Hello,

We are a university research group working on the recovery of small drones by a moving vehicle. Our recovery box catches the aircraft between two fields of upright pins, one closing from above and one from below. We need a small quadcopter with guarded propellers that survives this many times. We will build about 20 a year, for our own experiments.

The pins are 3 mm thick or more. None that meets the top or underside of a level aircraft may touch a propeller. A catch can put 30 N on one spot of the guarding, from above, from below or sideways at a corner. The box takes an aircraft up to 330 mm long, 400 mm wide and 130 mm high, all projections included.

Ready to fly it may weigh 1 kg. It must also carry a flat packet of 150 g, 80 x 30 x 15 mm. Behind a vehicle the air is rough, so we want thrust of at least 2.5 times the loaded weight. Four minutes of hover without the packet is enough. It flies in dry weather, in air of up to 40 °C.

It must use our 14.8 V, 1,500 mAh packs (88 x 34 x 30 mm, 170 g, XT60 plug), which we change between flights without dismantling anything. Control is on 2.4 GHz. Position and flight data come down on 915 MHz. The motors must stop on the pilot's command and when the control link is lost.

We will alter windings, circuits and firmware, so we want our own drawings for the motors and the power and flight electronics, and motors that can be opened. Repairs are done at the roadside with hand tools.

Please aim for 1,500 dollars of parts and outside work per aircraft. Our workshop and regular suppliers cover the usual prototype trades: casting, coating, electronics assembly, machining, moulding, printing, sheet work and welding.

Kind regards

---

**What the catch asks**

The pack weighs 170 g and the packet 150 g. I plan on about 1 kg loaded, so 30 N is a catch at about 3 g. It can land on one rim, on one pin in the middle of an opening, or sideways on a corner. The blades must stay clear each time.

**Design decisions**

1. **Two flat guards, open sides.** The pins come along the rotor axes, so rings round the propellers would not stop them. I put one flat guard above all four rotors and one below, 105 mm apart. Closing the sides too would stop slanting pins, but would shut the pack in. The sides stay open, which costs some protection when the aircraft tilts.

2. **Five-inch propellers.** Front and rear discs need 17 mm between them: a 5 mm post with 6 mm on each side. Each end needs 10 mm for rim and tie. Six-inch propellers give 2 x 152 + 17 + 20 = 341 mm, over the 330 mm limit. Five-inch ones (127 mm) give 291 mm. Across the aircraft the rotors stand 212 mm apart, so the body lies between the discs, out of their wash.

3. **A net on a slim frame.** Aramid net of 1.5 mm pitch with 0.2 mm yarns has 1.3 mm meshes and is (1.3/1.5)² = 75% open. With one yarn broken the gap is 2.8 mm, still under the 3 mm pin. Steel net of 0.2 mm wire at this pitch weighs about 330 g/m², against 75. The net is bedded in epoxy on every bar and held by cable ties, 20 below and 24 above.

4. **Guards in 3 mm aluminium 7075.** The rims are 5 mm wide and the inner struts 3.5 mm. I estimate that 30 N on one rim bends it 4.4 mm; the blades lie 18 mm below. Moulded glass-filled nylon at 7 GPa would bend ten times as far in this section, and needs a mould for 40 guards a year. Carbon plate would be lighter, but most of each blank is cut away and the price aim doesn't allow that waste. So the guards are laser-cut, then chamfered 0.3 mm on both faces so that no edge cuts the net or a hand.

5. **The cage hangs on the body, not on the arms.** Guards fixed to the arm tips would pass each catch along the arms that hold the motors. Here the arms end free. Eight inner posts, four below the body and four above, carry it between the guards, and eight outer posts hold the guards apart. The inner posts clamp the laminate through 10 mm flanges on steel M3 studs. At 1000 N a flange bears with 1000 / (π/4 x (9.4² − 3.2²)) = 16 MPa.

6. **Height from pack and packet.** Under the bottom plate come 3 mm of pads, the 30 mm pack, 3 mm of doubled strap and 18 mm for the packet: 54 mm, the length of the lower posts. The packet goes in the pack's own straps, which saves a hook or winch.

7. **Four separate arms.** A one-piece frame would be scrapped with one bent arm. Each arm is 4 mm aluminium 7075, 22 mm wide at the root and tapering outwards. Full thrust without the nets gives 11 N x 87 mm / (18.4 x 4²/6 mm³) = 20 MPa beside the root slot, so stiffness decides the thickness. I estimate that the motors bounce at about 100 Hz and sway at 260 to 270 Hz, with the empty hover between, at 200 to 230 Hz. The root is forked, so the arm pulls out past its post's stud.

8. **Phenolic laminate for the body plates.** They are short and joined into a box, so I drew them 2 mm thick; how a catch bends them beside the inner posts is still to be worked out. Laminate insulates under the boards, lets radio through and is cheap to rout.

9. **Direct drive, with our own motor parts.** Complete motors would be cheaper, but you want to own and open them. I buy wound stators and magnets, and make base, bell, ring and shaft.
   - At 2,400 rpm/V the torque constant is 60 / (2π x 2400) = 0.004 N m/A, so 20 A gives 0.08 N m and 30 A gives 0.12.
   - Empty hover takes about 15 A from the pack (estimate). At 80% efficiency and 230 turns a second that is 15 x 14.8 / 4 x 0.8 / (2π x 230) = 0.031 N m a motor.
   - Torque rises with thrust, so 8 N behind the nets, against 2.1 N in hover, asks 0.031 x 8 / 2.1 = 0.12 N m. That is the peak, for bursts only.
   - Two 684 bearings, 11 mm between centres, guide the shaft. A brass shim and an E-clip below them take the thrust.
   - Low-strength retaining compound holds the stator on its base, since a full bond would not let a puller free it. The peak torque asks 120 / (5.5 x π x 11 x 7) = 0.09 MPa of it.

10. **Controllers cooled by the arms.** Each sits on its arm in the propeller's wash. A thermal pad of 32 x 12 x 0.4 mm at 3 W/m K passes 4 W for a rise of 4 x 0.0004 / (3 x 0.000384) = 1.4 K.

11. **Wires sized for the current, and a supply plug that fits only one socket.** The main leads are 12 AWG, the feeds along the arms 16 AWG and the motor leads 20 AWG. Each motor has a 30 A fuse. The supply plug of the flight controller has five poles and fits no four-pole socket. The flight controller floats on four silicone grommets above the power board.

**Making 20 a year**

- Laser-cut: guards, arms, shims and pads. The outlines need no tooling.
- Routed: three body plates, all 2 mm thick.
- Turned: posts, standoffs and spacers; motor bases and bells, which are then milled; flux rings; shafts, which are then ground.
- Etched and assembled: speed controllers, power board and flight controller.
- Bought: net, stators, magnets, bearings, propellers, radios, satellite receiver, packs, connectors and fasteners.

**Order of assembly**

1. Build and balance the rotors. Fit bearings and stators to the bases, then slide the rotors in.
2. Put the four stack screws in the middle plate, then clamp the arms between bottom and middle plates.
3. Solder each motor to its controller at the bench, shrink the sleeve on, and mount both on the arm.
4. Fit the power board, solder the feeds, then add spacers, grommets and flight controller.
5. Fit lower posts, standoffs, top plate with its radios, and upper posts.
6. Screw on the lower guard and the outer posts, then fit the propellers and the upper guard.
7. Swing the pack in past the rear post, strap it and plug it in.

**Roadside service**

- Pack: two straps and the XT60 plug; the cage stays closed.
- Propeller: twelve screws, to lift the upper guard.
- Arm: take off motor and controller, remove two root screws, ease the post and pull.
- Torn net: change it with its guard, because the yarns are anchored in epoxy.

**Check against the brief**

| Target | Verdict |
|---|---|
| 330 x 400 x 130 mm | Met: 291 x 358 x 114 mm |
| 3 mm pins, level aircraft | Met by mesh size: 1.3 mm, or 2.8 mm with a yarn broken. Whether the net keeps a pin off the propeller at 30 N is part of the next test |
| 30 N on one spot | To be tested. In mid-loop, net and loop should give 8 of the 13 mm to the shaft's end. A corner post stands 6 mm from the blade tips; how far a sideways catch moves it is to be worked out first |
| Many catches | Not shown: fatigue of guards, posts, net and epoxy must be calculated, then tried with repeated 30 N loads |
| 1 kg ready to fly | To be weighed. The mass budget is 755 g, but the pieces as drawn add up to about 860 g before wires. Stiffer arms and arm plugs come on top, and lower the thrust ratios and the hover time below |
| 150 g packet, 15 mm thick | Met: 18 mm of room. That leaves 3 mm to the lower guard, so a pin pressing the net up in a catch may touch the packet. Can it bear that, or must I lengthen the lower and outer posts? |
| Thrust 2.5 times loaded weight | To be tested. About 8 N a rotor behind the nets gives 32 / 9.9 = 3.2 in bursts, but only 3.2 x 0.08 / 0.12 = 2.1 at the rated torque, and 3.2 x (60 / 120)^(2/3) = 2.0 at the 60 A that the XT60 can hold, as current rises with thrust to the power of 1.5. Are bursts enough against your gusts? If not, the motors and your packs' plug must be larger |
| Four minutes of hover | To be tested: 0.8 x 1.5 Ah / 15 A = 4.8 minutes at 860 g. Four minutes allow 18 A, which hover draws at 860 x (18 / 15)^(2/3) = 970 g, so wires, stiffer arms and plugs may add 110 g at most. Burst thrust is then 32 / 11 = 2.9 times the loaded weight |
| Air of 40 °C | To be tested at full load |
| Your packs, changed without dismantling | Met: turned 14°, the pack passes the rear post with 91 x sin 14° − 17 − 2.5 = 2.5 mm to spare |
| 2.4 GHz control; position and data on 915 MHz | Met by the modules fitted; range, and satellite reception under the metal guard, to be tested |
| Motors stop on command or lost link | To be tested with the firmware |
| Own drawings, motors that open | Missed for the drawings of circuits, stator and winding: the boards are drawn in outline only, and the stator is bought wound, without drawings of our own. All three are still to be drawn. Met for the rotor, which the E-clip releases. To be tested for the stator, which a puller is to free from its low-strength compound: the compound's hold in a hot motor, and whether the tooth tips, all that a puller can grip, bear the pull |
| Hand tools | Met for pack, propeller, guard and arm. Missed for motor and controller, whose leads are soldered. Plugs in each arm's feeds and signal pair must let the two be changed as one; they add weight, and their room and the wires' way to them are still to be worked out |
| 20 a year | Met: no piece we make needs a mould |
| 1,500 dollars | Not costed; parts and outside work must be priced before release. Laminate, cut sheet and the absence of moulds serve it; making our own motors doesn't |

**Trade-offs and open points**

- A pin sliding past the upper rim reaches a blade beyond atan(9/21.5) = 23° of tilt. A long one past the lower rim does so beyond atan(9/83.5) = 6°. This stays open: how far may the aircraft tilt in your box, and how long are the pins? Beyond these angles it needs wider rims or guarded sides.
- Loaded hover may reach 250 Hz, close to the arms' sway, or 230 x (1,120 / 860)^0.5 = 262 Hz, right in it, if the full 110 g is added. A climb passes through it. Rotor balance matters. So that no arm shakes loose in flight, the arms also need a stiffer section, still to be worked out, at some cost in weight: it must sway well above loaded hover, yet bounce well below empty hover and bring no propeller nearer the net. Full thrust turns the rotors at up to 230 x (8 / 2.1)^0.5 = 449 Hz, so a climb may still cross the sway, and a tethered run must show that the screws hold.
- Rated torque on all four motors draws up to 80 A, and peak torque 120 A. The XT60 is rated for 60 A, with bursts of 120 A, so neither can be held for long. The flight controller reads the pack's current, but the limit that must cut the draw to 60 A before the plug or a motor overheats isn't in the model yet; how long a burst may last is to be tested.
- The pack has no cut-off, since one would drop the aircraft. The flight controller watches the voltage.
- The net's strength is a purchase requirement, so samples must be pulled first.

I have yet to work stiffer arms, arm plugs and the current limit into the model below. All three hold up its release, and so do the open sums on body plates, corner posts, fatigue and cost, the missing drawings of the circuits, the stator and its winding, and the tests of the burst's length and of the stator's hold and removal.

design.py (build123d, millimetres) builds the pieces and their assembly, and ends with product, the parts list, where each made piece names the folder of its shop programs. Its other words: bodies: what moves as one, the first standing still; joins: how the copies of a body hold; joints: a tree, each at 0 in the pose drawn; cables: drawn only; order: each copy with the way it comes from, and how far; show: about six seconds of the product at work; yearly: how many are made in a year; spec: the ratings, loads, sizes and flows of such a product; drives: what moves each axis; tools: tool points with their payload; balances: it walks, flies, swims or balances. Part 1 of 2:

FILE: design.py
"""Caged quadcopter of the 250 class, built to be caught between two fields of pins. The nose is +x."""
from functools import cache
from math import acos, atan, atan2, cos, degrees, hypot, pi, radians, sin

from build123d import *


# Fasteners: M3 at 0.5 N m, the cage screws at 0.8; every screw without a nylon ring gets medium threadlocker
M3, M3_PITCH, M3_CLEAR = 3, 0.5, 3.2
M5, M5_PITCH = 5, 0.8
HEAD_D, HEAD_H = 5.7, 1.65  # ISO 7380 M3
NUT_H = 2.4  # ISO 4032 M3
WASHER_D, WASHER_T = 7, 0.5  # ISO 7089 M3

# Cage, open at its sides. The whole catch on one rim bends it 4.4 mm; the blades lie 18 mm below
GUARD_T, GUARD_BLEND = 3, 3
GUARD_CHAMFER = 0.3  # on both faces, so that no edge cuts a hand, a tie or the net
RIM_W, STRUT_W, STRUT_BLEND, INNER_LUG_R = 5, 3.5, 1.5, 4.5  # rims and inner struts are slim to save the aluminium's weight
RING_R = 70  # mean radius of a loop about its rotor's axis: the rim reaches 9 beyond the blade tips all round
CORNER_X, CORNER_Y, END_X, SIDE_Y = 128, 151, 106, 101  # posts
LUG_R, KNEE_Y = 5.5, 24  # the flank of a loop leaves the end bar at the knee
CAGE_H = 105
CAGE_POST_D, POST_D, POST_CHAMFER = 5, 6, 0.3  # the outer posts, and those that carry the airframe
POST_THREAD, POST_HOLE = 7, 18  # depth of thread and of its hole
# Steel studs join the inner posts to the standoffs, at 0.6 N m (1000 N). With low-strength threadlocker in the standoff they come undone at as much, and twist off at 1.5
STUD_GRIP, STUD_CHAMFER = 6, 0.35  # thread at each end of a stud
FLANGE_D, FLANGE_T = 10, 1  # bears on the laminate with 16 MPa, and stays shut to 1300 N mm, of which the catch asks 790
FLATS, FLATS_L, FLANGE_FLATS = 5, 4, 8  # for a spanner, on the inner posts and on a flange of their standoffs
# Net: aramid, 75% open, each crossing stitched and dipped to hold 5 N. A pin of 3 mm in a mesh wedges a crossing with 2 N, and is still stopped with one yarn broken.
# Under the whole catch on one crossing it sags 6 mm and its loop 2, of the 13 to the shaft's end; a yarn carries 20 of its 100 N in mid-loop, and 48 between two close bars
MESH_PITCH, YARN_W, YARN_T = 1.5, 0.2, 0.24  # warp and weft are drawn as two straight layers, without their stitches
MESH_T, MESH_PAD = 0.5, 3.5  # it is stretched and bedded in epoxy on every bar of the guard, and round each tie; guard and net are changed as one
MESH_HOLE = 6.2  # the screw heads pass the mesh and seat on the guard
TIE_W, TIE_T, TIE_HEAD = 2.5, 1, (4.5, 4.5, 3.5)
TIE_ANGLES, FLANK_TIE, END_TIE_Y = (49, 98, 152), -32, 17  # round each loop, on its flank and on its end bar
ROOF_TIE = 0  # the upper guard has one more on each loop

# Airframe
PLATE_T, PLATE_BLEND = 2, 3
BODY_X, BODY_Y = 81, 17  # half length and half width
WAIST_X, EAR_X, EAR_Y = 36, 32, 38  # where the plates widen over the arm roots
STANDOFF_X, STANDOFF_Y = 59, 12.5
LOWER_POST_L, SHORT_STANDOFF_L = 54, 19
STACK = 30.5  # the standard M3 square of flight boards
ARM_ANGLE, ARM_L, TIP_W = 58, 107, 12  # from the stack screw to the motor, tapering from its root
# The arms are solid: the motors sway on them at 260 to 270 Hz and bounce at about 100, and the rotors hover between, at 200 to 230
ARM_T = 4
HEEL_S = 4  # the arm ends short of the stack screw and forks round the post's stud: it pulls out once its two screws are out and the post is eased
ROOT_S, ROOT_T, ROOT_W = 12, 6.5, 22  # the two side screws
TAPER_S, POST_S = 16, 20
PAD_R, CLIP_HOLE = 15.5, 8.4
TONGUE_X = 42  # the middle plate's seat for the capacitor

# Motor, 2207 outrunner, with heights from the top of the arm
FOOT_RADII = (8, 9.5)  # the standard 16 x 19 M3 motor foot
BASE_D, BASE_H, BASE_CHAMFER = 26, 4, 0.3
NECK_D, TUBE_TOP, LAND_D = 12.6, 15, 8
NOTCH_W, NOTCH_R, NOTCH_BLEND = 6.4, 7, 2.5
LEAD_Z, LEAD_PITCH = 2.6, 1.7  # the three phase leads, side by side in their notch
CUFF_R, CUFF_L, CUFF_H, CUFF_WALL = 11, 3.5, 3, 0.6  # a rubber cuff grips them there, and keeps them off the base
BEARING_BORE, BEARING_D, BEARING_W = 4, 9, 4  # 684
HOUSING_D = BEARING_D - 0.01  # N7, with retaining compound
JOURNAL_D = BEARING_BORE - 0.01  # g5: the rotor slides in and out by hand
UNDERCUT_W, UNDERCUT = 0.5, 0.15  # at each bearing shoulder, so that the ring lies flat on it
STATOR_D, STATOR_BORE, STATOR_Z, STATOR_H, TEETH = 22, 11, 7, 7, 12
TOOTH_W, YOKE_R, SHOE_X, COIL_END = 1.7, 6.6, 10.1, 1.7
GLUE = 0.04  # on a diameter
POLES, MAGNET_W, AIR_GAP = 14, 4, 0.25
COMB_H, POCKET_W = 2, MAGNET_W + 0.06  # teeth on the bell's spigot space the magnets
BELL_D, FLUX_BORE, FLUX_Z, FLUX_TOP = 28, 26, 5.5, 16
RECESS_D, CAP_Z, CAP_TOP, CAP_BEVEL = 23.6, 17, 19, 1.5
HUB_D, HUB_TOP, SEAT_D, SEAT_PRESS = 11, 20, 5.5, 0.03
SPOKES, SPOKE_W, WINDOW_RADII, WINDOW_BLEND = 6, 2.4, (6.2, 11.3), 1.2
SHAFT_END, SHAFT_TOP, THREAD_END = -2.5, 35, 25
STEP_D, STEP_H, COLLAR_D = 5.4, 0.5, 7
SHIM_D, SHIM_BORE, SHIM_T, END_PLAY = 5.8, 4.2, 0.3, 0.1  # the land between the bearings and the clip's groove each hold 0.03
CLIP_D, CLIP_T, GROOVE_D, GROOVE_W = 7, 0.6, 3.2, 0.65  # DIN 6799 3.2

# Propeller: radius, chord, thickness and sweep of each blade section
PROP_PITCH, PROP_HUB_D, PROP_HUB_H, BLADES = 102, 13, 7, 3
BLADE = ((4, 6.5, 2, 0), (12, 9.5, 1.7, 0), (24, 13.5, 1.3, 0.5), (38, 14.5, 1.1, 0.5), (52, 12, 0.9, -0.5), (60, 8, 0.7, -2), (63.3, 3.5, 0.5, -3.2))
BLADE_STEEPEST = 29
PROP_TURNS = (20, 50, 110, 50)

# Boards and modules
BOARD, BOARD_T, BOARD_R = 38, 1.6, 2.5
SPACER_D, SPACER_L, SPACER_BORE = 7, 4.5, 3.1
STOP_D = 4  # the spacer's neck runs through the grommet: the locknut draws the power board tight through metal, and the flight controller floats
GROMMET_D, GROMMET_NECK, GROMMET_LIP = 7, 5, 1  # each lip is squeezed from 1.2
GROMMET_H = 2 * GROMMET_LIP + BOARD_T
ESC_L, ESC_W, ESC_T, ESC_S = 42, 16, 1.6, 58
ESC_PAD_X, ESC_PAD_Y = 18.1, 5.1
SLEEVE_L, SLEEVE_T, SLEEVE_ROOM = ESC_L + 6, 0.3, 3.3  # it overruns the board, and covers every solder joint
SLEEVE_MOUTH, SLEEVE_GRIP = 4.1, 0.04  # its height over the supply wires, and how much tighter than the board it shrinks
THERMAL_PAD = (32, 12, 0.4)  # takes the board's 4 W to the arm, which the propeller cools; the tie squeezes it to the sleeve's wall
THERMAL_PLAY = 0.5  # all round, in the sleeve's window
OUT_PAD_XS, OUT_PAD_Y = (2.7, 8.1), 16  # power board: outputs
IN_PAD_X, IN_PAD_Y, LINK_PAD_X = -13.4, 6.6, 17.2
SOCKET, SOCKET_PITCH = (4.3, 6, 2.9), 1  # JST SH, four poles
SIGNAL_POLES, LINK_POLES = 4, 5  # the plug that brings the supply is a pole wider, and fits no other socket
SOCKET_OUT, SOCKET_SIDE, PLUG_OUT = 18.3, 4.8, 2
CAP_D, CAP_L, CAP_LEGS, CAP_X, CAP_PAD = 10, 16, 5, -34, (-17.2, 1.2)
TAPE_T, TAPE_L, TAPE_W = 1, 16, 14
RECEIVER, RECEIVER_X = (18, 16, 6), -71
WHISKER_D, WHISKER_L, WHISKER_Y, WHISKER_ANGLE = 1.2, 35, 4, 45  # its two aerials stand out behind the plates, too short to reach a blade
GNSS, GNSS_X = (18, 18, 6), -8
RADIO, RADIO_X = (22, 18, 8), 42
SMA_D, SMA_PITCH, SMA_L, SMA_LAP, SMA_NUT = 6.35, 0.706, 9.5, 5, (8, 2)  # SMA bulkhead jack, 1/4-36; the aerial seats on its end
AERIAL_L = 17

# Battery
VOLTS, RATED_AMPS = 14.8, 20  # of the pack, and of one motor
BATTERY, BATTERY_X = (88, 34, 30), -15
SPACER_PAD, GRIP_PAD = (80, 24, 2), (88, 34, 1)  # one lies between the screw heads, the other covers them
MAIN_D, FEED_D, PHASE_D, SIGNAL_D = 4.2, 2.4, 1.6, 1  # 12, 16 and 20 AWG silicone wire; a signal pair, and the short link between the boards, is one cable
CORE_D, CORE_PITCH = 0.7, 1  # 28 AWG, as they leave a JST SH plug
LEAD_TIE_X = -66  # takes the pull on the main leads
STRAP_W, STRAP_T, STRAP_XS = 15, 1.5, (-47, 0)
XT60_W, XT60_T, XT60_L, XT60_LAP, XT60_PINS, BOOT_L = 16, 8, 16, 8, 7.2, 7

# Heights
FLOOR_Z = HEAD_H + GUARD_T
ROOF_Z = FLOOR_Z + CAGE_H
BOTTOM_Z = FLOOR_Z + LOWER_POST_L
ARM_Z = BOTTOM_Z + PLATE_T
MOTOR_Z = ARM_Z + ARM_T
DECK_Z = MOTOR_Z + PLATE_T
TOP_Z = DECK_Z + SHORT_STANDOFF_L
POWER_Z = DECK_Z + NUT_H
GROMMET_Z = POWER_Z + BOARD_T + SPACER_L
FLIGHT_Z = GROMMET_Z + GROMMET_LIP
WASHER_Z = GROMMET_Z + GROMMET_H
COMB_Z = STATOR_Z + STATOR_H - COMB_H  # from the top of the arm
GRIP_Z = BOTTOM_Z - SPACER_PAD[2] - GRIP_PAD[2]
BATTERY_Z = GRIP_Z - BATTERY[2]
SHIM_Z = -END_PLAY - SHIM_T  # from the top of the arm
LONG_STANDOFF_L = TOP_Z - ARM_Z
UPPER_POST_L = ROOF_Z - TOP_Z - PLATE_T
LOWER_STUD_L = round(DECK_Z - BOTTOM_Z) + 2 * STUD_GRIP
UPPER_STUD_L = PLATE_T + 2 * STUD_GRIP

QUARTERS = ((1, 1), (1, -1), (-1, -1), (-1, 1))
ROTORS = ("front left", "front right", "rear right", "rear left")
UP = (Align.CENTER, Align.CENTER, Align.MIN)
DOWN = (Align.CENTER, Align.CENTER, Align.MAX)
BEHIND = (Align.MAX, Align.CENTER, Align.MIN)
FLIP = Rot(180, 0, 0)


def four(x, y):
    return [(sx * x, sy * y) for sx, sy in QUARTERS]


def on_arm(s, t=0):
    """A place s along the front left arm and t across it."""
    a = radians(ARM_ANGLE)
    return STACK / 2 + s * cos(a) - t * sin(a), STACK / 2 + s * sin(a) + t * cos(a)


def on_ring(angle):
    return RING_X + RING_R * cos(radians(angle)), RING_Y + RING_R * sin(radians(angle))


def on_flank(angle):
    return RING_X + RING_R - FLANK_R * (1 - cos(radians(angle))), RING_Y + FLANK_R * sin(radians(angle))


INNER = on_arm(POST_S)
RING_X, RING_Y = on_arm(ARM_L)  # the axis of a rotor, and the centre of its loop
INNER_ANGLE = degrees(atan2(INNER[1] - RING_Y, INNER[0] - RING_X) - acos(RING_R / hypot(INNER[0] - RING_X, INNER[1] - RING_Y)))  # where the inner strut meets its loop
FLANK_R = hypot(RING_X + RING_R - END_X, RING_Y - KNEE_Y) ** 2 / (2 * (RING_X + RING_R - END_X))
CAGE_POSTS = four(CORNER_X, CORNER_Y) + [(END_X, 0), (-END_X, 0), (0, SIDE_Y), (0, -SIDE_Y)]
INNER_POSTS = four(*INNER)
STACK_HOLES = four(STACK / 2, STACK / 2)
ROOT_HOLES = four(*on_arm(ROOT_S, ROOT_T)) + four(*on_arm(ROOT_S, -ROOT_T))
STANDOFFS = four(STANDOFF_X, STANDOFF_Y)
FOOT_HOLES = [(FOOT_RADII[k % 2] * cos(pi / 4 + k * pi / 2), FOOT_RADII[k % 2] * sin(pi / 4 + k * pi / 2)) for k in range(4)]
ARMS = [Location((sx * STACK / 2, sy * STACK / 2, 0), degrees(atan2(sy * sin(radians(ARM_ANGLE)), sx * cos(radians(ARM_ANGLE))))) for sx, sy in QUARTERS]
MOTORS = [arm * Location((ARM_L, 0, MOTOR_Z), 180) for arm in ARMS]
ESCS = [arm * Pos(ESC_S, 0, MOTOR_Z + SLEEVE_T) for arm in ARMS]
# Each rim tie: x, y and the direction that points out of the cage
TIE_SPOTS = [(*on_ring(a), a) for a in TIE_ANGLES] + [(*on_flank(FLANK_TIE), FLANK_TIE), (END_X, END_TIE_Y, 0), (*on_ring(ROOF_TIE), ROOF_TIE)]
TIES = [Location((sx * x, sy * y, 0), degrees(atan2(sy * sin(radians(a)), sx * cos(radians(a))))) for x, y, a in TIE_SPOTS for sx, sy in QUARTERS]
GUARD_TIES = (TIES[:-len(QUARTERS)], TIES)  # lower, upper
TIE_EYES = [tie * Pos(-(RIM_W + TIE_T) / 2, 0) for tie in TIES]
# Sockets of the flight controller, mouth outward: the link from the power board; radio, left motors, receiver, satellite receiver, right motors
LINK_SOCKET, *SOCKETS = [Rot(0, 0, a) * Pos(SOCKET_OUT, side * SOCKET_SIDE) for a, side in ((0, -1), (0, 1), (90, 0), (180, -1), (180, 1), (270, 1))]
# The modules, and the socket of each in its own coordinates
RADIO_AT, RADIO_SOCKET = Pos(RADIO_X, 0, TOP_Z - RADIO[2]), Location((0, RADIO[1] / 2), 90)
RECEIVER_AT, RECEIVER_SOCKET = Pos(RECEIVER_X, 0, TOP_Z - TAPE_T - RECEIVER[2]), Pos(RECEIVER[0] / 2, 0)
GNSS_AT, GNSS_SOCKET = Pos(GNSS_X, 0, TOP_Z + PLATE_T + TAPE_T), Location((-GNSS[0] / 2, -SOCKET_SIDE), 180)


def corners(sketch):
    """The vertices of a face, or of a sketch being built, at which its outline has a kink."""
    found = []
    for vertex in sketch.vertices():
        ways = [e.tangent_at(end) for e in sketch.edges() for end in (0, 1) if (e.position_at(end) - Vector(vertex)).length < 1e-4]
        if abs(ways[0].dot(ways[1])) < 0.9999:
            found.append(vertex)
    return found


def mirrored(quarter):
    """A whole outline from the points of its front left quarter, given anticlockwise."""
    half = [*quarter, *((-x, y) for x, y in reversed(quarter))]
    return half + [(-x, -y) for x, y in half]


def turned(profile):
    """A half section of (radius, z) points, to be revolved about z."""
    with BuildSketch(Plane.XZ) as section:
        Polygon(*profile, align=None)
    return section.sketch


# ---------------------------------------------------------------- cage

@cache
def loops(grow):
    """The four teardrop loops, grown from their centre lines."""
    with BuildSketch() as loop:
        with BuildLine():
            Polyline(on_ring(INNER_ANGLE), INNER, (END_X, 0), (END_X, KNEE_Y))
            ThreePointArc((END_X, KNEE_Y), on_flank(FLANK_TIE), on_ring(0))
            ThreePointArc(on_ring(0), on_ring(90), on_ring(INNER_ANGLE))
        make_face()
        offset(amount=grow, kind=Kind.INTERSECTION)
        mirror(about=Plane.XZ)
        mirror(about=Plane.YZ)
    return loop.sketch


@cache
def guard_outline():
    with BuildSketch() as outline:
        add(loops(RIM_W / 2))
        Polygon(*mirrored([(END_X, KNEE_Y), (RING_X, RING_Y)]), align=None)
        with Locations(*CAGE_POSTS[:6]):
            Circle(LUG_R)
        fillet(corners(outline), GUARD_BLEND)
    return outline.sketch


@cache
def guard_plan():
    """Rims, struts and the lugs of the posts."""
    x, y = INNER
    ring_x, ring_y = on_ring(INNER_ANGLE)
    apex_y = y + (ring_y - y) * x / (x - ring_x)  # where two side struts meet
    inset = STRUT_W - RIM_W / 2  # a strut keeps the edge that it turns to its loop
    with BuildSketch() as middle:
        Polygon((END_X, 0), (x, y), (-x, y), (-END_X, 0), (-x, -y), (x, -y), align=None)
        offset(amount=-inset)
        Rectangle(2 * (END_X - LUG_R - RIM_W), 2 * y - STRUT_W, mode=Mode.INTERSECT)
    with BuildSketch() as sides:
        Polygon((x, y), (0, apex_y), (-x, y), align=None)
        offset(amount=-inset)
        with Locations((0, y + STRUT_W / 2)):
            Rectangle(2 * x, apex_y, align=(Align.CENTER, Align.MIN), mode=Mode.INTERSECT)
        mirror(about=Plane.XZ)
    with BuildSketch() as windows:
        add([loops(-RIM_W / 2), middle.sketch, sides.sketch])
        with Locations(*INNER_POSTS):
            Circle(INNER_LUG_R, mode=Mode.SUBTRACT)
    with BuildSketch() as plan:
        add(guard_outline())
        for window in windows.faces():
            add(window.fillet_2d(STRUT_BLEND, corners(window)), mode=Mode.SUBTRACT)
    return plan.sketch


def make_guard():
    with BuildPart() as guard:
        extrude(guard_plan(), GUARD_T, dir=(0, 0, 1))
        chamfer([edge for face in guard.faces().filter_by(Plane.XY) for edge in face.edges()], GUARD_CHAMFER)
        with Locations(*CAGE_POSTS, *INNER_POSTS):
            Hole(M3_CLEAR / 2, 2 * GUARD_T)
    return guard.part


def yarns(within, angle):
    """Parallel yarns across a face, each as the runs that lie inside it."""
    reach = RING_Y + RING_R + RIM_W
    with BuildSketch() as layer:
        with Locations(Rot(0, 0, angle)):
            with GridLocations(MESH_PITCH, 0, 2 * round(reach / MESH_PITCH), 1):
                Rectangle(YARN_W, 2 * reach)
        add(within, mode=Mode.INTERSECT)
    return layer.sketch


def make_guard_mesh():
    with BuildSketch() as hem:
        add(guard_plan())
        with Locations(*TIE_EYES):
            Circle(MESH_PAD)
    with BuildSketch() as field:
        add(guard_outline())
        add(hem.sketch, mode=Mode.SUBTRACT)
    with BuildPart() as mesh:
        with BuildSketch():
            add(hem.sketch)
            with Locations(*CAGE_POSTS, *INNER_POSTS):
                Circle(MESH_HOLE / 2, mode=Mode.SUBTRACT)
            with Locations(*TIE_EYES):
                Rectangle(TIE_T + 0.8, TIE_W + 1, mode=Mode.SUBTRACT)
        extrude(amount=MESH_T)
        for angle, z in ((0, 0), (90, MESH_T - YARN_T)):
            extrude(Pos(0, 0, z) * yarns(field.sketch, angle), YARN_T, dir=(0, 0, 1), clean=False)
    return mesh.part


def post_outside(length, diameter=POST_D, flanges=0):
    """From z = 0 up. One flange lies at the upper end, a second at the lower."""
    r, rim, c = diameter / 2, FLANGE_D / 2, POST_CHAMFER
    plain, flange = [(r - c, 0), (r, c)], [(rim - c, 0), (rim, c), (rim, FLANGE_T), (r, FLANGE_T + rim - r)]
    return (flange if flanges == 2 else plain) + [(x, length - z) for x, z in (flange if flanges else plain)[::-1]]


def post(length, diameter=POST_D, flanges=0, flats=0):
    """A round post, tapped M3 at both ends; its spanner flats lie at z = 0."""
    with BuildPart() as part:
        revolve(turned([(0, 0), *post_outside(length, diameter, flanges), (0, length)]), Axis.Z)
        if flats:
            with GridLocations(0, flats + FLANGE_D, 1, 2):
                Box(FLANGE_D, FLANGE_D, FLATS_L, align=UP, mode=Mode.SUBTRACT)
        with Locations(Pos(0, 0, 0), Pos(0, 0, length) * FLIP):
            Cylinder(M3 / 2, POST_THREAD, align=UP, mode=Mode.SUBTRACT)
            Cylinder((M3 - M3_PITCH) / 2, POST_HOLE, align=UP, mode=Mode.SUBTRACT)
    return part.part


def make_cage_post():
    return post(CAGE_H, CAGE_POST_D)


def make_lower_post():
    return post(LOWER_POST_L, flanges=1, flats=FLATS)


def make_upper_post():
    return post(UPPER_POST_L, flanges=1, flats=FLATS)


def make_short_standoff():
    return post(SHORT_STANDOFF_L, flanges=2, flats=FLANGE_FLATS)


def make_long_standoff():
    return post(LONG_STANDOFF_L)


# ---------------------------------------------------------------- airframe

def plate(outline, windows, holes):
    """A routed body plate; windows are (x, y, length, width, corner radius)."""
    with BuildPart() as part:
        with BuildSketch() as plan:
            Polygon(*outline, align=None)
            fillet(plan.vertices(), PLATE_BLEND)
            for x, y, length, width, radius in windows:
                with Locations((x, y)):
                    RectangleRounded(length, width, radius, mode=Mode.SUBTRACT)
            for d, places in holes:
                with Locations(*places):
                    Circle(d / 2, mode=Mode.SUBTRACT)
        extrude(amount=PLATE_T)
    return part.part


def make_bottom_plate():
    outline = mirrored([(BODY_X, BODY_Y), (WAIST_X, BODY_Y), (EAR_X, EAR_Y)])
    windows = [(STRAP_XS[1], side * (BODY_Y + 1.5), STRAP_W + 3, 3, 1.2) for side in (1, -1)]  # strap slots
    windows += [(44, 0, 20, 18, 3), (71, 0, 10, 18, 3)]
    eyes = [(LEAD_TIE_X, side * (MAIN_D + TIE_T)) for side in (1, -1)]
    key_holes = STACK_HOLES  # a hex key reaches the heads of the stack screws
    return plate(outline, windows, [(M3_CLEAR, key_holes + ROOT_HOLES + INNER_POSTS + STANDOFFS + eyes)])


def make_middle_plate():
    front = [(20, -8), (EAR_X + 1, -BODY_Y), (EAR_X, -EAR_Y), (14, -EAR_Y), (7, -25)]
    half = front + [(-x, y) for x, y in reversed(front[1:])] + [(-23, -12), (-23, -CAP_D / 2), (-TONGUE_X, -CAP_D / 2)]
    outline = [(x, -y) for x, y in half] + half[::-1]
    return plate(outline, [(0, 0, 20, 20, 3)], [(M3_CLEAR, STACK_HOLES + ROOT_HOLES + INNER_POSTS)])


def make_top_plate():
    outline = mirrored([(BODY_X, BODY_Y), (WAIST_X, BODY_Y), (EAR_X, EAR_Y), (21, EAR_Y), (12, 20)])
    windows = [(-36, 0, 32, 20, 3), (16, 0, 20, 20, 3), (66, 0, 20, 14, 3)]
    return plate(outline, windows, [(M3_CLEAR, INNER_POSTS + STANDOFFS), (SMA_D + 0.15, [(RADIO_X, 0)])])


def arm_width(s):
    return ROOT_W + (TIP_W - ROOT_W) * (s - TAPER_S) / (ARM_L - TAPER_S)


def make_arm():
    side = [(HEEL_S, ROOT_W / 2 - 2), (ROOT_S - 4, ROOT_W / 2), (TAPER_S, ROOT_W / 2), (ARM_L, TIP_W / 2)]
    with BuildPart() as arm:
        with BuildSketch() as plan:
            Polygon(*[(s, -t) for s, t in side], *side[::-1], align=None)
            with Locations((ARM_L, 0)):
                Circle(PAD_R)
            fillet(corners(plan), PLATE_BLEND + 1)
            with Locations((POST_S / 2, 0)):
                SlotCenterToCenter(POST_S, M3_CLEAR, mode=Mode.SUBTRACT)
            fillet(corners(plan), 1)  # leads the fork onto the stud
            with Locations((ROOT_S, ROOT_T), (ROOT_S, -ROOT_T)):
                Circle(M3_CLEAR / 2, mode=Mode.SUBTRACT)
            with Locations((ARM_L, 0)):
                Circle(CLIP_HOLE / 2, mode=Mode.SUBTRACT)
                with PolarLocations(sum(FOOT_RADII) / 2, 4, 45):
                    SlotCenterToCenter(FOOT_RADII[1] - FOOT_RADII[0], M3_CLEAR, mode=Mode.SUBTRACT)
        extrude(amount=ARM_T)
    return arm.part


# ---------------------------------------------------------------- motor

def base_outside():
    c, tube = BASE_CHAMFER, (STATOR_BORE - GLUE) / 2
    return [(BASE_D / 2 - c, 0), (BASE_D / 2, c), (BASE_D / 2, BASE_H - c), (BASE_D / 2 - c, BASE_H), (NECK_D / 2, BASE_H),
            (NECK_D / 2, STATOR_Z), (tube, STATOR_Z), (tube, TUBE_TOP - c), (tube - c, TUBE_TOP)]


@cache
def base_notch():
    """The room of one notch, with both of its edges broken."""
    c = BASE_CHAMFER
    with BuildPart() as notch:
        with BuildSketch(Plane.XY.offset(c)):
            RectangleRounded(BASE_D / 2, NOTCH_W, NOTCH_BLEND)
        extrude(amount=BASE_H - 2 * c)
        for face in notch.faces().filter_by(Plane.XY):
            extrude(face, c, taper=-45)
    return notch.part


def make_motor_base():
    c, seat, land = BASE_CHAMFER, HOUSING_D / 2, LAND_D / 2
    bore = [(seat + c, TUBE_TOP), (seat, TUBE_TOP - c), (seat, TUBE_TOP - BEARING_W), (land, TUBE_TOP - BEARING_W), (land, BEARING_W), (seat, BEARING_W), (seat, c), (seat + c, 0)]
    with BuildPart() as base:
        revolve(turned(base_outside() + bore), Axis.Z)
        with Locations((0, 0, BEARING_W - UNDERCUT_W), (0, 0, TUBE_TOP - BEARING_W)):
            Cylinder(seat + UNDERCUT, UNDERCUT_W, align=UP, mode=Mode.SUBTRACT)
        with BuildSketch():
            with Locations(*FOOT_HOLES):
                Circle(M3 / 2)
        extrude(amount=BASE_H, mode=Mode.SUBTRACT)
        with PolarLocations(NOTCH_R + BASE_D / 4, 4):  # cooling notches; the leads leave by the one at +x
            add(base_notch(), mode=Mode.SUBTRACT)
    return base.part


def make_lead_cuff():
    with BuildPart() as cuff:
        with BuildSketch(Plane.YZ.offset(CUFF_R)):
            with Locations((0, LEAD_Z)):
                RectangleRounded(NOTCH_W, CUFF_H, CUFF_WALL)
                SlotOverall(NOTCH_W - 2 * CUFF_WALL, CUFF_H - 2 * CUFF_WALL, mode=Mode.SUBTRACT)
        extrude(amount=CUFF_L)
    return cuff.part


def bell_outside():
    return [(BELL_D / 2, FLUX_TOP), (BELL_D / 2, CAP_TOP - CAP_BEVEL), (BELL_D / 2 - CAP_BEVEL, CAP_TOP), (HUB_D / 2, CAP_TOP), (HUB_D / 2, HUB_TOP)]


@cache
def bell_window():
    reach = 2 * WINDOW_RADII[1]
    with BuildSketch() as window:
        Polygon((0, 0), (reach * cos(pi / SPOKES), -reach * sin(pi / SPOKES)), (reach * cos(pi / SPOKES), reach * sin(pi / SPOKES)), align=None)
        offset(amount=-SPOKE_W / 2)
        Circle(WINDOW_RADII[1], mode=Mode.INTERSECT)
        Circle(WINDOW_RADII[0], mode=Mode.SUBTRACT)
        fillet(window.vertices(), WINDOW_BLEND)
    return window.sketch


def make_bell():
    c, spigot, low = BASE_CHAMFER, (FLUX_BORE - GLUE) / 2, COMB_Z
    inside = [(SEAT_D / 2, HUB_TOP), (SEAT_D / 2, CAP_Z + c), (SEAT_D / 2 + c, CAP_Z), (RECESS_D / 2, CAP_Z), (RECESS_D / 2, low), (spigot - c, low), (spigot, low + c), (spigot, FLUX_TOP)]
    with BuildPart() as bell:
        revolve(turned(bell_outside() + inside), Axis.Z)
        with BuildSketch(Plane.XY.offset(CAP_Z)):
            with PolarLocations(0, SPOKES):
                add(bell_window())
        extrude(amount=HUB_TOP - CAP_Z, mode=Mode.SUBTRACT)
        with BuildSketch(Plane.XY.offset(COMB_Z)):
            with PolarLocations(spigot, POLES):  # a pocket for each magnet
                Rectangle(FLUX_BORE - RECESS_D + 1, POCKET_W)
        extrude(amount=COMB_H, mode=Mode.SUBTRACT)
    return bell.part


def make_flux_ring():
    c, outer, inner = BASE_CHAMFER, BELL_D / 2, FLUX_BORE / 2
    with BuildPart() as ring:
        revolve(turned([(inner, FLUX_Z + c), (inner + c, FLUX_Z), (outer, FLUX_Z), (outer, FLUX_TOP), (inner + c, FLUX_TOP), (inner, FLUX_TOP - c)]), Axis.Z)
    return ring.part


def shaft_top():
    """From the collar to the propeller's M5 end."""
    c, seat = BASE_CHAMFER, (SEAT_D + SEAT_PRESS) / 2
    return [(COLLAR_D / 2, CAP_Z), (seat, CAP_Z), (seat, HUB_TOP - 0.5), (M5 / 2, HUB_TOP - 0.1), (M5 / 2, SHAFT_TOP - 2 * c), (M5 / 2 - 2 * c, SHAFT_TOP)]


def shaft_journal():
    c, r = BASE_CHAMFER, JOURNAL_D / 2
    return [(r - c, SHAFT_END), (r, SHAFT_END + c), (r, TUBE_TOP), (STEP_D / 2, TUBE_TOP), (STEP_D / 2, TUBE_TOP + STEP_H), (COLLAR_D / 2, TUBE_TOP + STEP_H)]


def make_motor_shaft():
    with BuildPart() as shaft:
        revolve(turned([(0, SHAFT_END), *shaft_journal(), *shaft_top(), (0, SHAFT_TOP)]), Axis.Z)
        with BuildSketch(Plane.XY.offset(SHIM_Z - GROOVE_W)):
            Circle(BEARING_BORE)
            Circle(GROOVE_D / 2, mode=Mode.SUBTRACT)
        extrude(amount=GROOVE_W, mode=Mode.SUBTRACT)
        with BuildSketch(Plane.XY.offset(TUBE_TOP - UNDERCUT_W)):
            Circle(BEARING_BORE)
            Circle(JOURNAL_D / 2 - UNDERCUT, mode=Mode.SUBTRACT)
        extrude(amount=UNDERCUT_W, mode=Mode.SUBTRACT)
    return shaft.part


def tube(outside, bore, length):
    with BuildPart() as part:
        with BuildSketch():
            Circle(outside / 2)
            Circle(bore / 2, mode=Mode.SUBTRACT)
        extrude(amount=length)
    return part.part


def make_thrust_shim():
    return tube(SHIM_D, SHIM_BORE, SHIM_T)


def make_stator_core():
    with BuildPart() as core:
        with BuildSketch(Plane.XY.offset(STATOR_Z)):
            Circle(YOKE_R)
            with PolarLocations(STATOR_D / 2 - 2.5, TEETH):
                Rectangle(5, TOOTH_W)
            with PolarLocations(SHOE_X + 0.5, TEETH):
                Rectangle(1, 4.2)
            Circle(STATOR_D / 2, mode=Mode.INTERSECT)
            Circle(STATOR_BORE / 2, mode=Mode.SUBTRACT)
        extrude(amount=STATOR_H)
    return core.part


def make_stator_winding():
    middle = STATOR_Z + STATOR_H / 2
    with BuildPart() as coil:
        for x, width in ((YOKE_R + 0.2, 3.4), (SHOE_X, 5)):
            with BuildSketch(Plane.YZ.offset(x)):
                with Locations((0, middle)):
                    RectangleRounded(width, STATOR_H + 2 * COIL_END, 1.4)
        loft()
        with Locations((0, 0, middle)):
            Box(2 * STATOR_D, TOOTH_W, STATOR_H, mode=Mode.SUBTRACT)
    with BuildPart() as winding:
        with PolarLocations(0, TEETH):
            add(coil.part)
        with Locations((0, 0, STATOR_Z - COIL_END - 0.5)):  # the wires from coil to coil
            add(tube(17, 14.4, 0.9))
    return winding.part


def make_magnet():
    inner, outer = STATOR_D / 2 + AIR_GAP, (FLUX_BORE - GLUE) / 2
    with BuildPart() as magnet:
        with BuildSketch(Plane.XY.offset(STATOR_Z)):
            Circle(outer)
            Circle(inner, mode=Mode.SUBTRACT)
            Rectangle(FLUX_BORE, MAGNET_W, align=(Align.MIN, Align.CENTER), mode=Mode.INTERSECT)
        extrude(amount=STATOR_H)
        chamfer(magnet.edges().filter_by(Axis.X), BASE_CHAMFER)  # leads it in between the teeth
    return magnet.part


def make_bearing_outer():
    with BuildPart() as ring:
        revolve(turned([(3.7, 0), (BEARING_D / 2, 0), (BEARING_D / 2, BEARING_W), (3.7, BEARING_W), (3.7, BEARING_W - 0.3), (2.85, BEARING_W - 0.3), (2.85, 0.3), (3.7, 0.3)]), Axis.Z)
    return ring.part


def make_bearing_inner():
    return tube(5.6, BEARING_BORE, BEARING_W)


def make_clip():
    with BuildPart() as clip:
        with BuildSketch():
            Circle(CLIP_D / 2)
            Circle(GROOVE_D / 2, mode=Mode.SUBTRACT)
            with Locations((CLIP_D / 2, 0)):
                Rectangle(CLIP_D, 2.7, mode=Mode.SUBTRACT)
        extrude(amount=CLIP_T)
    return clip.part


@cache
def make_red_propeller():
    """Turns clockwise, seen from above."""
    with BuildPart() as blade:
        for radius, chord, thick, sweep in BLADE:
            angle = min(degrees(atan(PROP_PITCH / (2 * pi * radius))), BLADE_STEEPEST)
            with BuildSketch(Plane.YZ.offset(radius)):
                with Locations(Location((-sweep, PROP_HUB_H / 2), -angle)):
                    Ellipse(chord / 2, thick / 2)
        loft()
    with BuildPart() as prop:
        Cylinder(PROP_HUB_D / 2, PROP_HUB_H, align=UP)
        with PolarLocations(0, BLADES):
            add(blade.part)
        Cylinder(M5 / 2 + 0.03, PROP_HUB_H, align=UP, mode=Mode.SUBTRACT)
    return prop.part


def make_green_propeller():
    return mirror(make_red_propeller(), about=Plane.XZ)


# ---------------------------------------------------------------- boards and what stands on them

def stack_board(hole):
    with BuildPart() as board:
        with BuildSketch():
            RectangleRounded(BOARD, BOARD, BOARD_R)
            with Locations(*STACK_HOLES):
                Circle(hole / 2, mode=Mode.SUBTRACT)
        extrude(amount=BOARD_T)
    return board.part


def make_power_board():
    return stack_board(M3_CLEAR)


def make_flight_controller():
    return stack_board(GROMMET_NECK)


def slab(length, width, height, radius):
    with BuildPart() as part:
        with BuildSketch():
            RectangleRounded(length, width, radius)
        extrude(amount=height)
    return part.part


def make_speed_controller():
    return slab(ESC_L, ESC_W, ESC_T, 1)


def make_stack_spacer():
    bore, top = SPACER_BORE / 2, SPACER_L + GROMMET_H
    with BuildPart() as spacer:
        revolve(turned([(bore, 0), (SPACER_D / 2, 0), (SPACER_D / 2, SPACER_L), (STOP_D / 2, SPACER_L), (STOP_D / 2, top), (bore, top)]), Axis.Z)
    return spacer.part


def make_grommet():
    bore, top = STOP_D / 2, GROMMET_H
    with BuildPart() as grommet:
        revolve(turned([(bore, 0), (GROMMET_D / 2, 0), (GROMMET_D / 2, GROMMET_LIP), (GROMMET_NECK / 2, GROMMET_LIP), (GROMMET_NECK / 2, top - GROMMET_LIP), (GROMMET_D / 2, top - GROMMET_LIP), (GROMMET_D / 2, top), (bore, top)]), Axis.Z)
    return grommet.part


def make_foam_tape():
    return slab(TAPE_L, TAPE_W, TAPE_T, 1)


def make_thermal_pad():
    return slab(*THERMAL_PAD, 1)


def make_spacer_pad():
    return slab(*SPACER_PAD, 3)


def make_grip_pad():
    return slab(*GRIP_PAD, 3)


def band(width, height, thick, length, head=None, round_top=False):
    """A loop about the x axis whose inside is width by height and starts at z = 0; head is the place of a tie's head."""
    with BuildPart() as loop:
        with BuildSketch(Plane.YZ) as section:
            with Locations((0, height / 2)):
                inside = Rectangle(width, height)
            if round_top:
                inside = fillet(section.vertices().group_by(Axis.Y)[-1], width / 2 - 0.01)
            offset(amount=thick)
            add(inside, mode=Mode.SUBTRACT)
        extrude(amount=length / 2, both=True)
        if head:
            with Locations(head):
                Box(*TIE_HEAD, align=UP)
    return loop.part


def make_rim_tie():
    return band(RIM_W + 0.04, GUARD_T + MESH_T, TIE_T, TIE_W, head=(0, 0, GUARD_T + MESH_T))


def make_arm_tie():
    half, high = arm_width(ESC_S - TIE_W / 2) / 2, ARM_T + SLEEVE_ROOM + 2 * SLEEVE_T
    side = [(half, 0), (half, ARM_T), (ESC_W / 2 + SLEEVE_T, high)]
    with BuildPart() as tie:
        with BuildSketch(Plane.YZ):
            inside = Polygon(*side, *[(-y, z) for y, z in side[::-1]], align=None)
            offset(amount=TIE_T)
            add(inside, mode=Mode.SUBTRACT)
        extrude(amount=TIE_W / 2, both=True)
        with Locations((0, 4, high)):
            Box(*TIE_HEAD, align=UP)
    return tie.part


def make_capacitor_tie():
    return band(CAP_D, CAP_D + PLATE_T, TIE_T, TIE_W, head=(0, 0, -TIE_HEAD[2]), round_top=True)


def make_lead_tie():
    return band(2 * MAIN_D + 0.04, MAIN_D + PLATE_T, TIE_T, TIE_W, head=(0, 0, MAIN_D + PLATE_T))


def make_sleeve():
    end, joints = SLEEVE_L / 2, 3 - ESC_PAD_X
    stations = ((-end, SLEEVE_MOUTH), (joints, SLEEVE_MOUTH), (joints + 3, SLEEVE_ROOM), (end, SLEEVE_ROOM))
    with BuildPart() as sleeve:
        for wall, mode in ((SLEEVE_T, Mode.ADD), (0, Mode.SUBTRACT)):
            with BuildSketch(Plane.XZ):
                Polygon((-end, -wall), (end, -wall), *[(x, z + wall) for x, z in stations[::-1]], align=None)
            extrude(amount=(ESC_W - SLEEVE_GRIP) / 2 + wall, both=True, mode=mode)
        with BuildSketch():  # the window is punched in its underside
            RectangleRounded(*(size + 2 * THERMAL_PLAY for size in THERMAL_PAD[:2]), 1 + THERMAL_PLAY)
        extrude(amount=-SLEEVE_T, mode=Mode.SUBTRACT)
    return sleeve.part


def make_strap():
    height = ARM_Z - BATTERY_Z
    with BuildPart() as strap:
        add(band(BATTERY[1], height, STRAP_T, STRAP_W))
        with Locations((0, 0, -STRAP_T)):  # the hooked end, laid back over the loop
            Box(STRAP_W, BATTERY[1] - 6, STRAP_T, align=DOWN)
    return strap.part


def make_battery():
    with BuildPart() as pack:
        Box(*BATTERY, align=UP)
        fillet(pack.edges(), 2.5)
    return pack.part


def make_capacitor():
    with BuildPart() as can:
        Cylinder(CAP_D / 2, CAP_L, rotation=(0, 90, 0))
        fillet(can.edges().filter_by(GeomType.CIRCLE), 0.6)
    return can.part


def sh_width(poles):
    return SOCKET[1] + (poles - SIGNAL_POLES) * SOCKET_PITCH


def sh_socket(poles):
    with BuildPart() as socket:
        Box(SOCKET[0], sh_width(poles), SOCKET[2], align=BEHIND)
        with Locations((0, 0, 0.5)):
            Box(3, sh_width(poles) - 1, 1.9, align=BEHIND, mode=Mode.SUBTRACT)
    return socket.part


def sh_plug(poles):
    with BuildPart() as plug:
        with Locations((0, 0, 0.5)):
            Box(3, sh_width(poles) - 1, 1.9, align=BEHIND)
        with Locations((0, 0, 0.2)):
            Box(PLUG_OUT, sh_width(poles) - 0.4, 2.6, align=(Align.MIN, Align.CENTER, Align.MIN))
    return plug.part


def make_signal_socket():
    return sh_socket(SIGNAL_POLES)


def make_signal_plug():
    return sh_plug(SIGNAL_POLES)


def make_link_socket():
    return sh_socket(LINK_POLES)


def make_link_plug():
    return sh_plug(LINK_POLES)


def make_receiver():
    with BuildPart() as receiver:
        add(slab(*RECEIVER, 1.5))
        with Locations(RECEIVER_SOCKET):
            Box(*SOCKET, align=BEHIND, mode=Mode.SUBTRACT)
        with Locations(*[Location((1 - RECEIVER[0] / 2, side * WHISKER_Y, RECEIVER[2] / 2), 180 - side * WHISKER_ANGLE) * Rot(0, 90, 0) for side in (1, -1)]):
            Cylinder(WHISKER_D / 2, WHISKER_L, align=UP)
    return receiver.part


def make_satellite_receiver():
    with BuildPart() as module:
        add(slab(GNSS[0], GNSS[1], 4, 1))
        add(slab(GNSS[0] - 3, GNSS[1] - 3, GNSS[2], 2))
        with Locations(GNSS_SOCKET):
            Box(*SOCKET, align=BEHIND, mode=Mode.SUBTRACT)
    return module.part


def make_data_radio():
    with BuildPart() as radio:
        add(slab(*RADIO, 1.5))
        Cylinder(SMA_D / 2, RADIO[2] + SMA_L, align=UP)
        with Locations(RADIO_SOCKET):
            Box(*SOCKET, align=BEHIND, mode=Mode.SUBTRACT)
    return radio.part


def make_aerial():
    with BuildPart() as aerial:
        revolve(turned([(SMA_D / 2, 0), (4.5, 0), (4.5, SMA_LAP + 1), (3.5, SMA_LAP + 2), (3, AERIAL_L - 1), (2, AERIAL_L), (0, AERIAL_L), (0, SMA_LAP), (SMA_D / 2, SMA_LAP)]), Axis.Z)
    return aerial.part


def xt60_section(inset=0):
    """The keyed outline of an XT60 housing: plus is on the flat side."""
    w, t = XT60_W / 2 - inset, XT60_T / 2 - inset
    with BuildSketch() as section:
        Polygon((w, t), (2.5 - w, t), (-w, t - 2.5), (-w, 2.5 - t), (2.5 - w, -t), (w, -t), align=None)
    return section.sketch


def make_xt60_plug():
    with BuildPart() as plug:
        extrude(xt60_section(), XT60_L)
        extrude(xt60_section(0.9), XT60_LAP, mode=Mode.SUBTRACT)
        with GridLocations(XT60_PINS, 0, 2, 1):
            with Locations((0, 0, 1)):
                Cylinder(1.75, XT60_LAP, align=UP)
    return plug.part


def make_xt60_socket():
    with BuildPart() as socket:
        extrude(xt60_section(), -(XT60_L - XT60_LAP))
        extrude(xt60_section(0.9), XT60_LAP)
        with GridLocations(XT60_PINS, 0, 2, 1):
            Cylinder(1.75, XT60_LAP, align=UP, mode=Mode.SUBTRACT)
    return socket.part


def make_plug_boot():
    with BuildPart() as boot:
        for z, width, thick in ((0, XT60_W - 1.5, XT60_T - 1), (BOOT_L, XT60_W - 3, XT60_T - 2.2)):
            with BuildSketch(Plane.XY.offset(z)):
                SlotOverall(width, thick)
        loft()
        with GridLocations(XT60_PINS, 0, 2, 1):
            Cylinder(2.15, BOOT_L, align=UP, mode=Mode.SUBTRACT)
    return boot.part


def make_balance_plug():
    with BuildPart() as plug:  # JST XH, five poles
        Box(7.5, 14.8, 4.1, align=(Align.MIN, Align.CENTER, Align.CENTER))
        with Locations((4.5, -5, 2.4), (4.5, 5, 2.4)):
            Box(6, 0.9, 0.8)
    return plug.part


# ---------------------------------------------------------------- fasteners

def make_screw(length):
    with BuildPart() as screw:
        with BuildSketch(Plane.XZ):
            with BuildLine():
                Polyline((1.15, HEAD_H), (0, HEAD_H), (0, -length), (1.15, -length), (M3 / 2, 0.35 - length), (M3 / 2, 0), (HEAD_D / 2, 0), (HEAD_D / 2, 0.25))
                RadiusArc((HEAD_D / 2, 0.25), (1.15, HEAD_H), -3.2)
            make_face()
        revolve(axis=Axis.Z)
        with BuildSketch(Plane.XY.offset(HEAD_H)):
            RegularPolygon(1, 6, major_radius=False)
        extrude(amount=-1.1, mode=Mode.SUBTRACT)
    return screw.part


def make_stud(length):
    with BuildPart() as stud:
        Cylinder(M3 / 2, length, align=DOWN)
        chamfer(stud.edges().filter_by(GeomType.CIRCLE), STUD_CHAMFER)
    return stud.part


def make_nut(thread, flats, hex_h, height):
    """A hexagon nut; above hex_h is the collar that holds a nylon ring."""
    with BuildPart() as nut:
        with BuildSketch():
            RegularPolygon(flats / 2, 6, major_radius=False)
        extrude(amount=hex_h)
        if height > hex_h:
            with Locations((0, 0, hex_h)):
                Cone(flats * 0.47, flats * 0.4, height - hex_h, align=UP)
        Cylinder(thread / 2, height, align=UP, mode=Mode.SUBTRACT)
    return nut.part


# ---------------------------------------------------------------- places of what hangs on the leads

XT60_AT = Pos(-103, 39, 33) * Rot(0, 0, -40) * Rot(0, 20, 0)
BALANCE_AT = Pos(-86, 9, 36) * Rot(0, 0, 160) * Rot(0, 25, 0)
MODULE_SOCKETS_AT = [RADIO_AT * RADIO_SOCKET, RECEIVER_AT * RECEIVER_SOCKET, GNSS_AT * GNSS_SOCKET]
LINK_AT, *SOCKETS_AT = [Pos(0, 0, FLIGHT_Z + BOARD_T) * socket for socket in (LINK_SOCKET, *SOCKETS)] + MODULE_SOCKETS_AT
GUARD_FACES = [Pos(0, 0, HEAD_H - MESH_T), Pos(0, 0, ROOF_Z + GUARD_T + MESH_T) * FLIP]  # the outer side of each mesh, z into the cage

if __name__ == "__main__":
    guard, mesh, rim_tie, arm = make_guard(), make_guard_mesh(), make_rim_tie(), make_arm()
    cage_post, lower_post, upper_post = make_cage_post(), make_lower_post(), make_upper_post()
    short_standoff, long_standoff = make_short_standoff(), make_long_standoff()
    lower_stud, upper_stud = make_stud(LOWER_STUD_L), make_stud(UPPER_STUD_L)
    base, core, winding, bell, flux_ring = make_motor_base(), make_stator_core(), make_stator_winding(), make_bell(), make_flux_ring()
    shaft, magnet, shim, clip, cuff = make_motor_shaft(), make_magnet(), make_thrust_shim(), make_clip(), make_lead_cuff()
    outer_ring, inner_ring = make_bearing_outer(), make_bearing_inner()
    red, green = make_red_propeller(), make_green_propeller()
    esc, sleeve, arm_tie, strap, tape = make_speed_controller(), make_sleeve(), make_arm_tie(), make_strap(), make_foam_tape()
    thermal_pad = make_thermal_pad()
    spacer, grommet, socket, plug, boot = make_stack_spacer(), make_grommet(), make_signal_socket(), make_signal_plug(), make_plug_boot()
    screws, washer = {length: make_screw(length) for length in (8, 14, 20)}, tube(WASHER_D, M3_CLEAR, WASHER_T)
    prop_nut, lock_nut, nut = make_nut(M5, 8, 4.7, 6.2), make_nut(M3, 5.5, NUT_H, 4), make_nut(M3, 5.5, NUT_H, NUT_H)
    props_at = [motor * Location((0, 0, HUB_TOP), turn) for motor, turn in zip(MOTORS, PROP_TURNS)]
    bearings_at = [motor * Pos(0, 0, z) for motor in MOTORS for z in (0, TUBE_TOP - BEARING_W)]
    assembly = Compound(children=[
        Pos(0, 0, BOTTOM_Z) * make_bottom_plate(),  # Bottom plate-1
        Pos(0, 0, MOTOR_Z) * make_middle_plate(),  # Middle plate-1
        Pos(0, 0, TOP_Z) * make_top_plate(),  # Top plate-1
        *[at * Pos(0, 0, ARM_Z) * arm for at in ARMS],  # Arm
        *[face * Pos(0, 0, MESH_T) * guard for face in GUARD_FACES],  # Guard
        *[face * mesh for face in GUARD_FACES],  # Guard mesh
        *[face * tie * Rot(0, 0, 90) * rim_tie for face, ties in zip(GUARD_FACES, GUARD_TIES) for tie in ties],  # Rim tie
        *[Pos(x, y, FLOOR_Z) * cage_post for x, y in CAGE_POSTS],  # Cage post
        *[Pos(x, y, FLOOR_Z) * lower_post for x, y in INNER_POSTS],  # Lower post
        *[Pos(x, y, ROOF_Z) * FLIP * upper_post for x, y in INNER_POSTS],  # Upper post
        *[Pos(x, y, DECK_Z + STUD_GRIP) * lower_stud for x, y in INNER_POSTS],  # Lower stud
        *[Pos(x, y, TOP_Z - STUD_GRIP) * FLIP * upper_stud for x, y in INNER_POSTS],  # Upper stud
        *[Pos(x, y, TOP_Z) * FLIP * short_standoff for x, y in INNER_POSTS],  # Short standoff
        *[Pos(x, y, ARM_Z) * long_standoff for x, y in STANDOFFS],  # Long standoff
        *[face * Pos(x, y, MESH_T) * FLIP * screws[8] for face in GUARD_FACES for x, y in CAGE_POSTS + INNER_POSTS],  # Cage screw
        *[at * Pos(x, y) * screws[8] for at in (Pos(0, 0, BOTTOM_Z) * FLIP, Pos(0, 0, TOP_Z + PLATE_T)) for x, y in STANDOFFS],  # Body screw

        *[Pos(x, y, BOTTOM_Z) * FLIP * screws[14] for x, y in ROOT_HOLES],  # Root screw
        *[Pos(x, y, DECK_Z) * lock_nut for x, y in ROOT_HOLES],  # Root nut
        *[Pos(x, y, MOTOR_Z) * FLIP * screws[20] for x, y in STACK_HOLES],  # Stack screw
        *[Pos(x, y, DECK_Z) * nut for x, y in STACK_HOLES],  # Stack nut
        *[Pos(x, y, WASHER_Z) * washer for x, y in STACK_HOLES],  # Stack washer
        *[Pos(x, y, WASHER_Z + WASHER_T) * lock_nut for x, y in STACK_HOLES],  # Stack locknut
        *[motor * base for motor in MOTORS],  # Motor base
        *[motor * Pos(x, y, -ARM_T) * FLIP * screws[8] for motor in MOTORS for x, y in FOOT_HOLES],  # Motor screw
        *[motor * core for motor in MOTORS],  # Stator core
        *[motor * winding for motor in MOTORS],  # Stator winding
        *[motor * cuff for motor in MOTORS],  # Lead cuff
        *[at * outer_ring for at in bearings_at],  # Bearing outer ring
        *[at * inner_ring for at in bearings_at],  # Bearing inner ring
        *[motor * shaft for motor in MOTORS],  # Motor shaft
        *[motor * bell for motor in MOTORS],  # Bell
        *[motor * flux_ring for motor in MOTORS],  # Flux ring
        *[motor * Rot(0, 0, k * 360 / POLES) * magnet for motor in MOTORS for k in range(POLES)],  # Magnet
        *[motor * Pos(0, 0, SHIM_Z) * shim for motor in MOTORS],  # Thrust shim
        *[motor * Pos(0, 0, SHIM_Z - CLIP_T) * clip for motor in MOTORS],  # Shaft clip
        *[at * red for at in props_at[0::2]],  # Red propeller
        *[at * green for at in props_at[1::2]],  # Green propeller
        *[at * Pos(0, 0, PROP_HUB_H) * prop_nut for at in props_at],  # Propeller nut
        *[at * esc for at in ESCS],  # Speed controller
        *[at * sleeve for at in ESCS],  # Controller sleeve
        *[at * Pos(0, 0, -THERMAL_PAD[2]) * thermal_pad for at in ESCS],  # Thermal pad
        *[at * Pos(ESC_S, 0, ARM_Z) * arm_tie for at in ARMS],  # Arm tie
        Pos(0, 0, POWER_Z) * make_power_board(),  # Power board-1
        *[Pos(x, y, POWER_Z + BOARD_T) * spacer for x, y in STACK_HOLES],  # Stack spacer
        *[Pos(x, y, GROMMET_Z) * grommet for x, y in STACK_HOLES],  # Grommet
        Pos(0, 0, FLIGHT_Z) * make_flight_controller(),  # Flight controller-1
        LINK_AT * make_link_socket(),  # Link socket-1
        LINK_AT * make_link_plug(),  # Link plug-1
        *[at * socket for at in SOCKETS_AT],  # Signal socket
        *[at * plug for at in SOCKETS_AT],  # Signal plug
        Pos(CAP_X, 0, DECK_Z + CAP_D / 2) * make_capacitor(),  # Capacitor-1
        Pos(CAP_X, 0, MOTOR_Z) * make_capacitor_tie(),  # Capacitor tie-1
        Pos(LEAD_TIE_X, 0, BOTTOM_Z) * make_lead_tie(),  # Lead tie-1
        *[at * tape for at in (Pos(RECEIVER_X, 0, TOP_Z - TAPE_T), Pos(GNSS_X, 0, TOP_Z + PLATE_T))],  # Foam tape
        RECEIVER_AT * make_receiver(),  # Receiver-1
        GNSS_AT * make_satellite_receiver(),  # Satellite receiver-1
        RADIO_AT * make_data_radio(),  # Data radio-1
        Pos(RADIO_X, 0, TOP_Z + PLATE_T) * make_nut(SMA_D, *SMA_NUT, SMA_NUT[1]),  # Radio nut-1
        Pos(RADIO_X, 0, TOP_Z + SMA_L - SMA_LAP) * make_aerial(),  # Aerial-1
        Pos(BATTERY_X, 0, GRIP_Z + GRIP_PAD[2]) * make_spacer_pad(),  # Spacer pad-1
        Pos(BATTERY_X, 0, GRIP_Z) * make_grip_pad(),  # Grip pad-1
        Pos(BATTERY_X, 0, BATTERY_Z) * make_battery(),  # Battery-1
        *[Pos(x, 0, BATTERY_Z) * strap for x in STRAP_XS],  # Battery strap
        XT60_AT * make_xt60_plug(),  # XT60 plug-1
        XT60_AT * make_xt60_socket(),  # XT60 socket-1
        *[XT60_AT * at * boot for at in (Pos(0, 0, XT60_L), Pos(0, 0, XT60_LAP - XT60_L) * FLIP)],  # Plug boot
        BALANCE_AT * make_balance_plug(),  # Balance plug-1
    ])


def made(material, finish):
    return {"material": material, "finish": finish}


LAMINATE, ALLOY = "phenolic laminate", "aluminium 7075-T6"
MADE = {
    "Guard": made(ALLOY, "#161618 anodised"),
    "Cage post": made(ALLOY, "aluminium"),
    "Lower post": made(ALLOY, "aluminium"),
    "Upper post": made(ALLOY, "aluminium"),
    "Short standoff": made(ALLOY, "#1c1c1e anodised"),
    "Long standoff": made(ALLOY, "#1c1c1e anodised"),
    "Bottom plate": made(LAMINATE, "#161618 plastic"),
    "Middle plate": made(LAMINATE, "#161618 plastic"),
    "Top plate": made(LAMINATE, "#161618 plastic"),
    "Arm": made(ALLOY, "#161618 anodised"),
    "Motor base": made(ALLOY, "#1c1c1e anodised"),
    "Bell": made(ALLOY, "#1c1c1e anodised"),
    "Flux ring": made("free-cutting steel 11SMnPb30", "blackened steel"),
    "Motor shaft": made("alloy steel 42CrMo4", "blackened steel"),
    "Thrust shim": made("brass C260", "brass"),
    "Speed controller": made("FR4", "black plastic"),
    "Power board": made("FR4", "black plastic"),
    "Flight controller": made("FR4", "black plastic"),
    "Stack spacer": made(ALLOY, "#1c1c1e anodised"),
    "Foam tape": made("foam", "dark grey foam"),
    "Thermal pad": made("silicone", "grey rubber"),  # soft and ceramic-filled, on glass cloth, 3 W/m K, insulating, tacky on one side
    "Spacer pad": made("foam", "dark grey foam"),
    "Grip pad": made("rubber", "black rubber"),
}


def bought(name, material, finish, grams, **more):
    return {"bought": name, "material": material, "finish": finish, "grams": grams, **more}


STATOR = "wound motor stator 2207, 12 slots, 2400 rpm/V, 16.8 V 30 A"
XT60 = "XT60 connector pair with boots, 60 A, 120 A burst"
SH, LINK_SH = (f"JST SH connector, {poles} poles, 1 A" for poles in (SIGNAL_POLES, LINK_POLES))
# A unit of several materials is listed by one of them
BOUGHT = {
    "Cage screw": {"bought": "ISO7380 M3x8", "finish": "stainless steel"},
    "Motor screw": {"bought": "ISO7380 M3x8", "finish": "blackened steel"},
    "Body screw": {"bought": "ISO7380 M3x8", "finish": "blackened steel"},
    "Root screw": {"bought": "ISO7380 M3x14", "finish": "blackened steel"},
    "Stack screw": {"bought": "ISO7380 M3x20", "finish": "blackened steel"},
    "Lower stud": {"bought": f"ROD M3x{LOWER_STUD_L}", "finish": "zinc steel"},  # DIN 976, class 8.8
    "Upper stud": {"bought": f"ROD M3x{UPPER_STUD_L}", "finish": "zinc steel"},
    "Root nut": {"bought": "ISO10511 M3", "finish": "blackened steel"},
    "Stack nut": {"bought": "ISO4032 M3", "finish": "blackened steel"},
    "Stack washer": {"bought": "ISO7089 M3", "finish": "blackened steel"},
    "Stack locknut": {"bought": "ISO10511 M3", "finish": "blackened steel"},
    "Propeller nut": {"bought": "ISO7040 M5", "finish": "blackened steel"},
    "Shaft clip": {"bought": "DIN6799 3.2"},
    "Bearing outer ring": {"bought": "BEARING 684"},
    "Bearing inner ring": {"bought": "BEARING 684"},
    "Stator core": bought(STATOR, "electrical steel M270-35A", "#3d6b4a paint", 7.5),
    "Stator winding": bought(STATOR, "copper", "copper", 4.5),
    "Lead cuff": bought("rubber binding sleeve, 3 mm bore", "rubber CR", "black rubber", 0.05),
    "Magnet": bought("arc magnet N52SH 7 x 4 x 1.7", "neodymium", "nickel", 0.36),
    "Red propeller": bought("propeller 5 x 4 inch, three blades, clockwise", "PC", "#b8283c plastic", 4),
    "Green propeller": bought("propeller 5 x 4 inch, three blades, anticlockwise", "PC", "#4fae3c plastic", 4),
    "Guard mesh": bought("stitch-locked aramid net from the roll, 1.5 mm pitch, 44 tex, resin-dipped, 75 g/m2", "fabric", "#727274 fabric", 8),
    "Rim tie": bought("cable tie 2.5 x 100", "PA6", "white plastic", 0.12),
    "Arm tie": bought("cable tie 2.5 x 100", "PA6", "black plastic", 0.2),
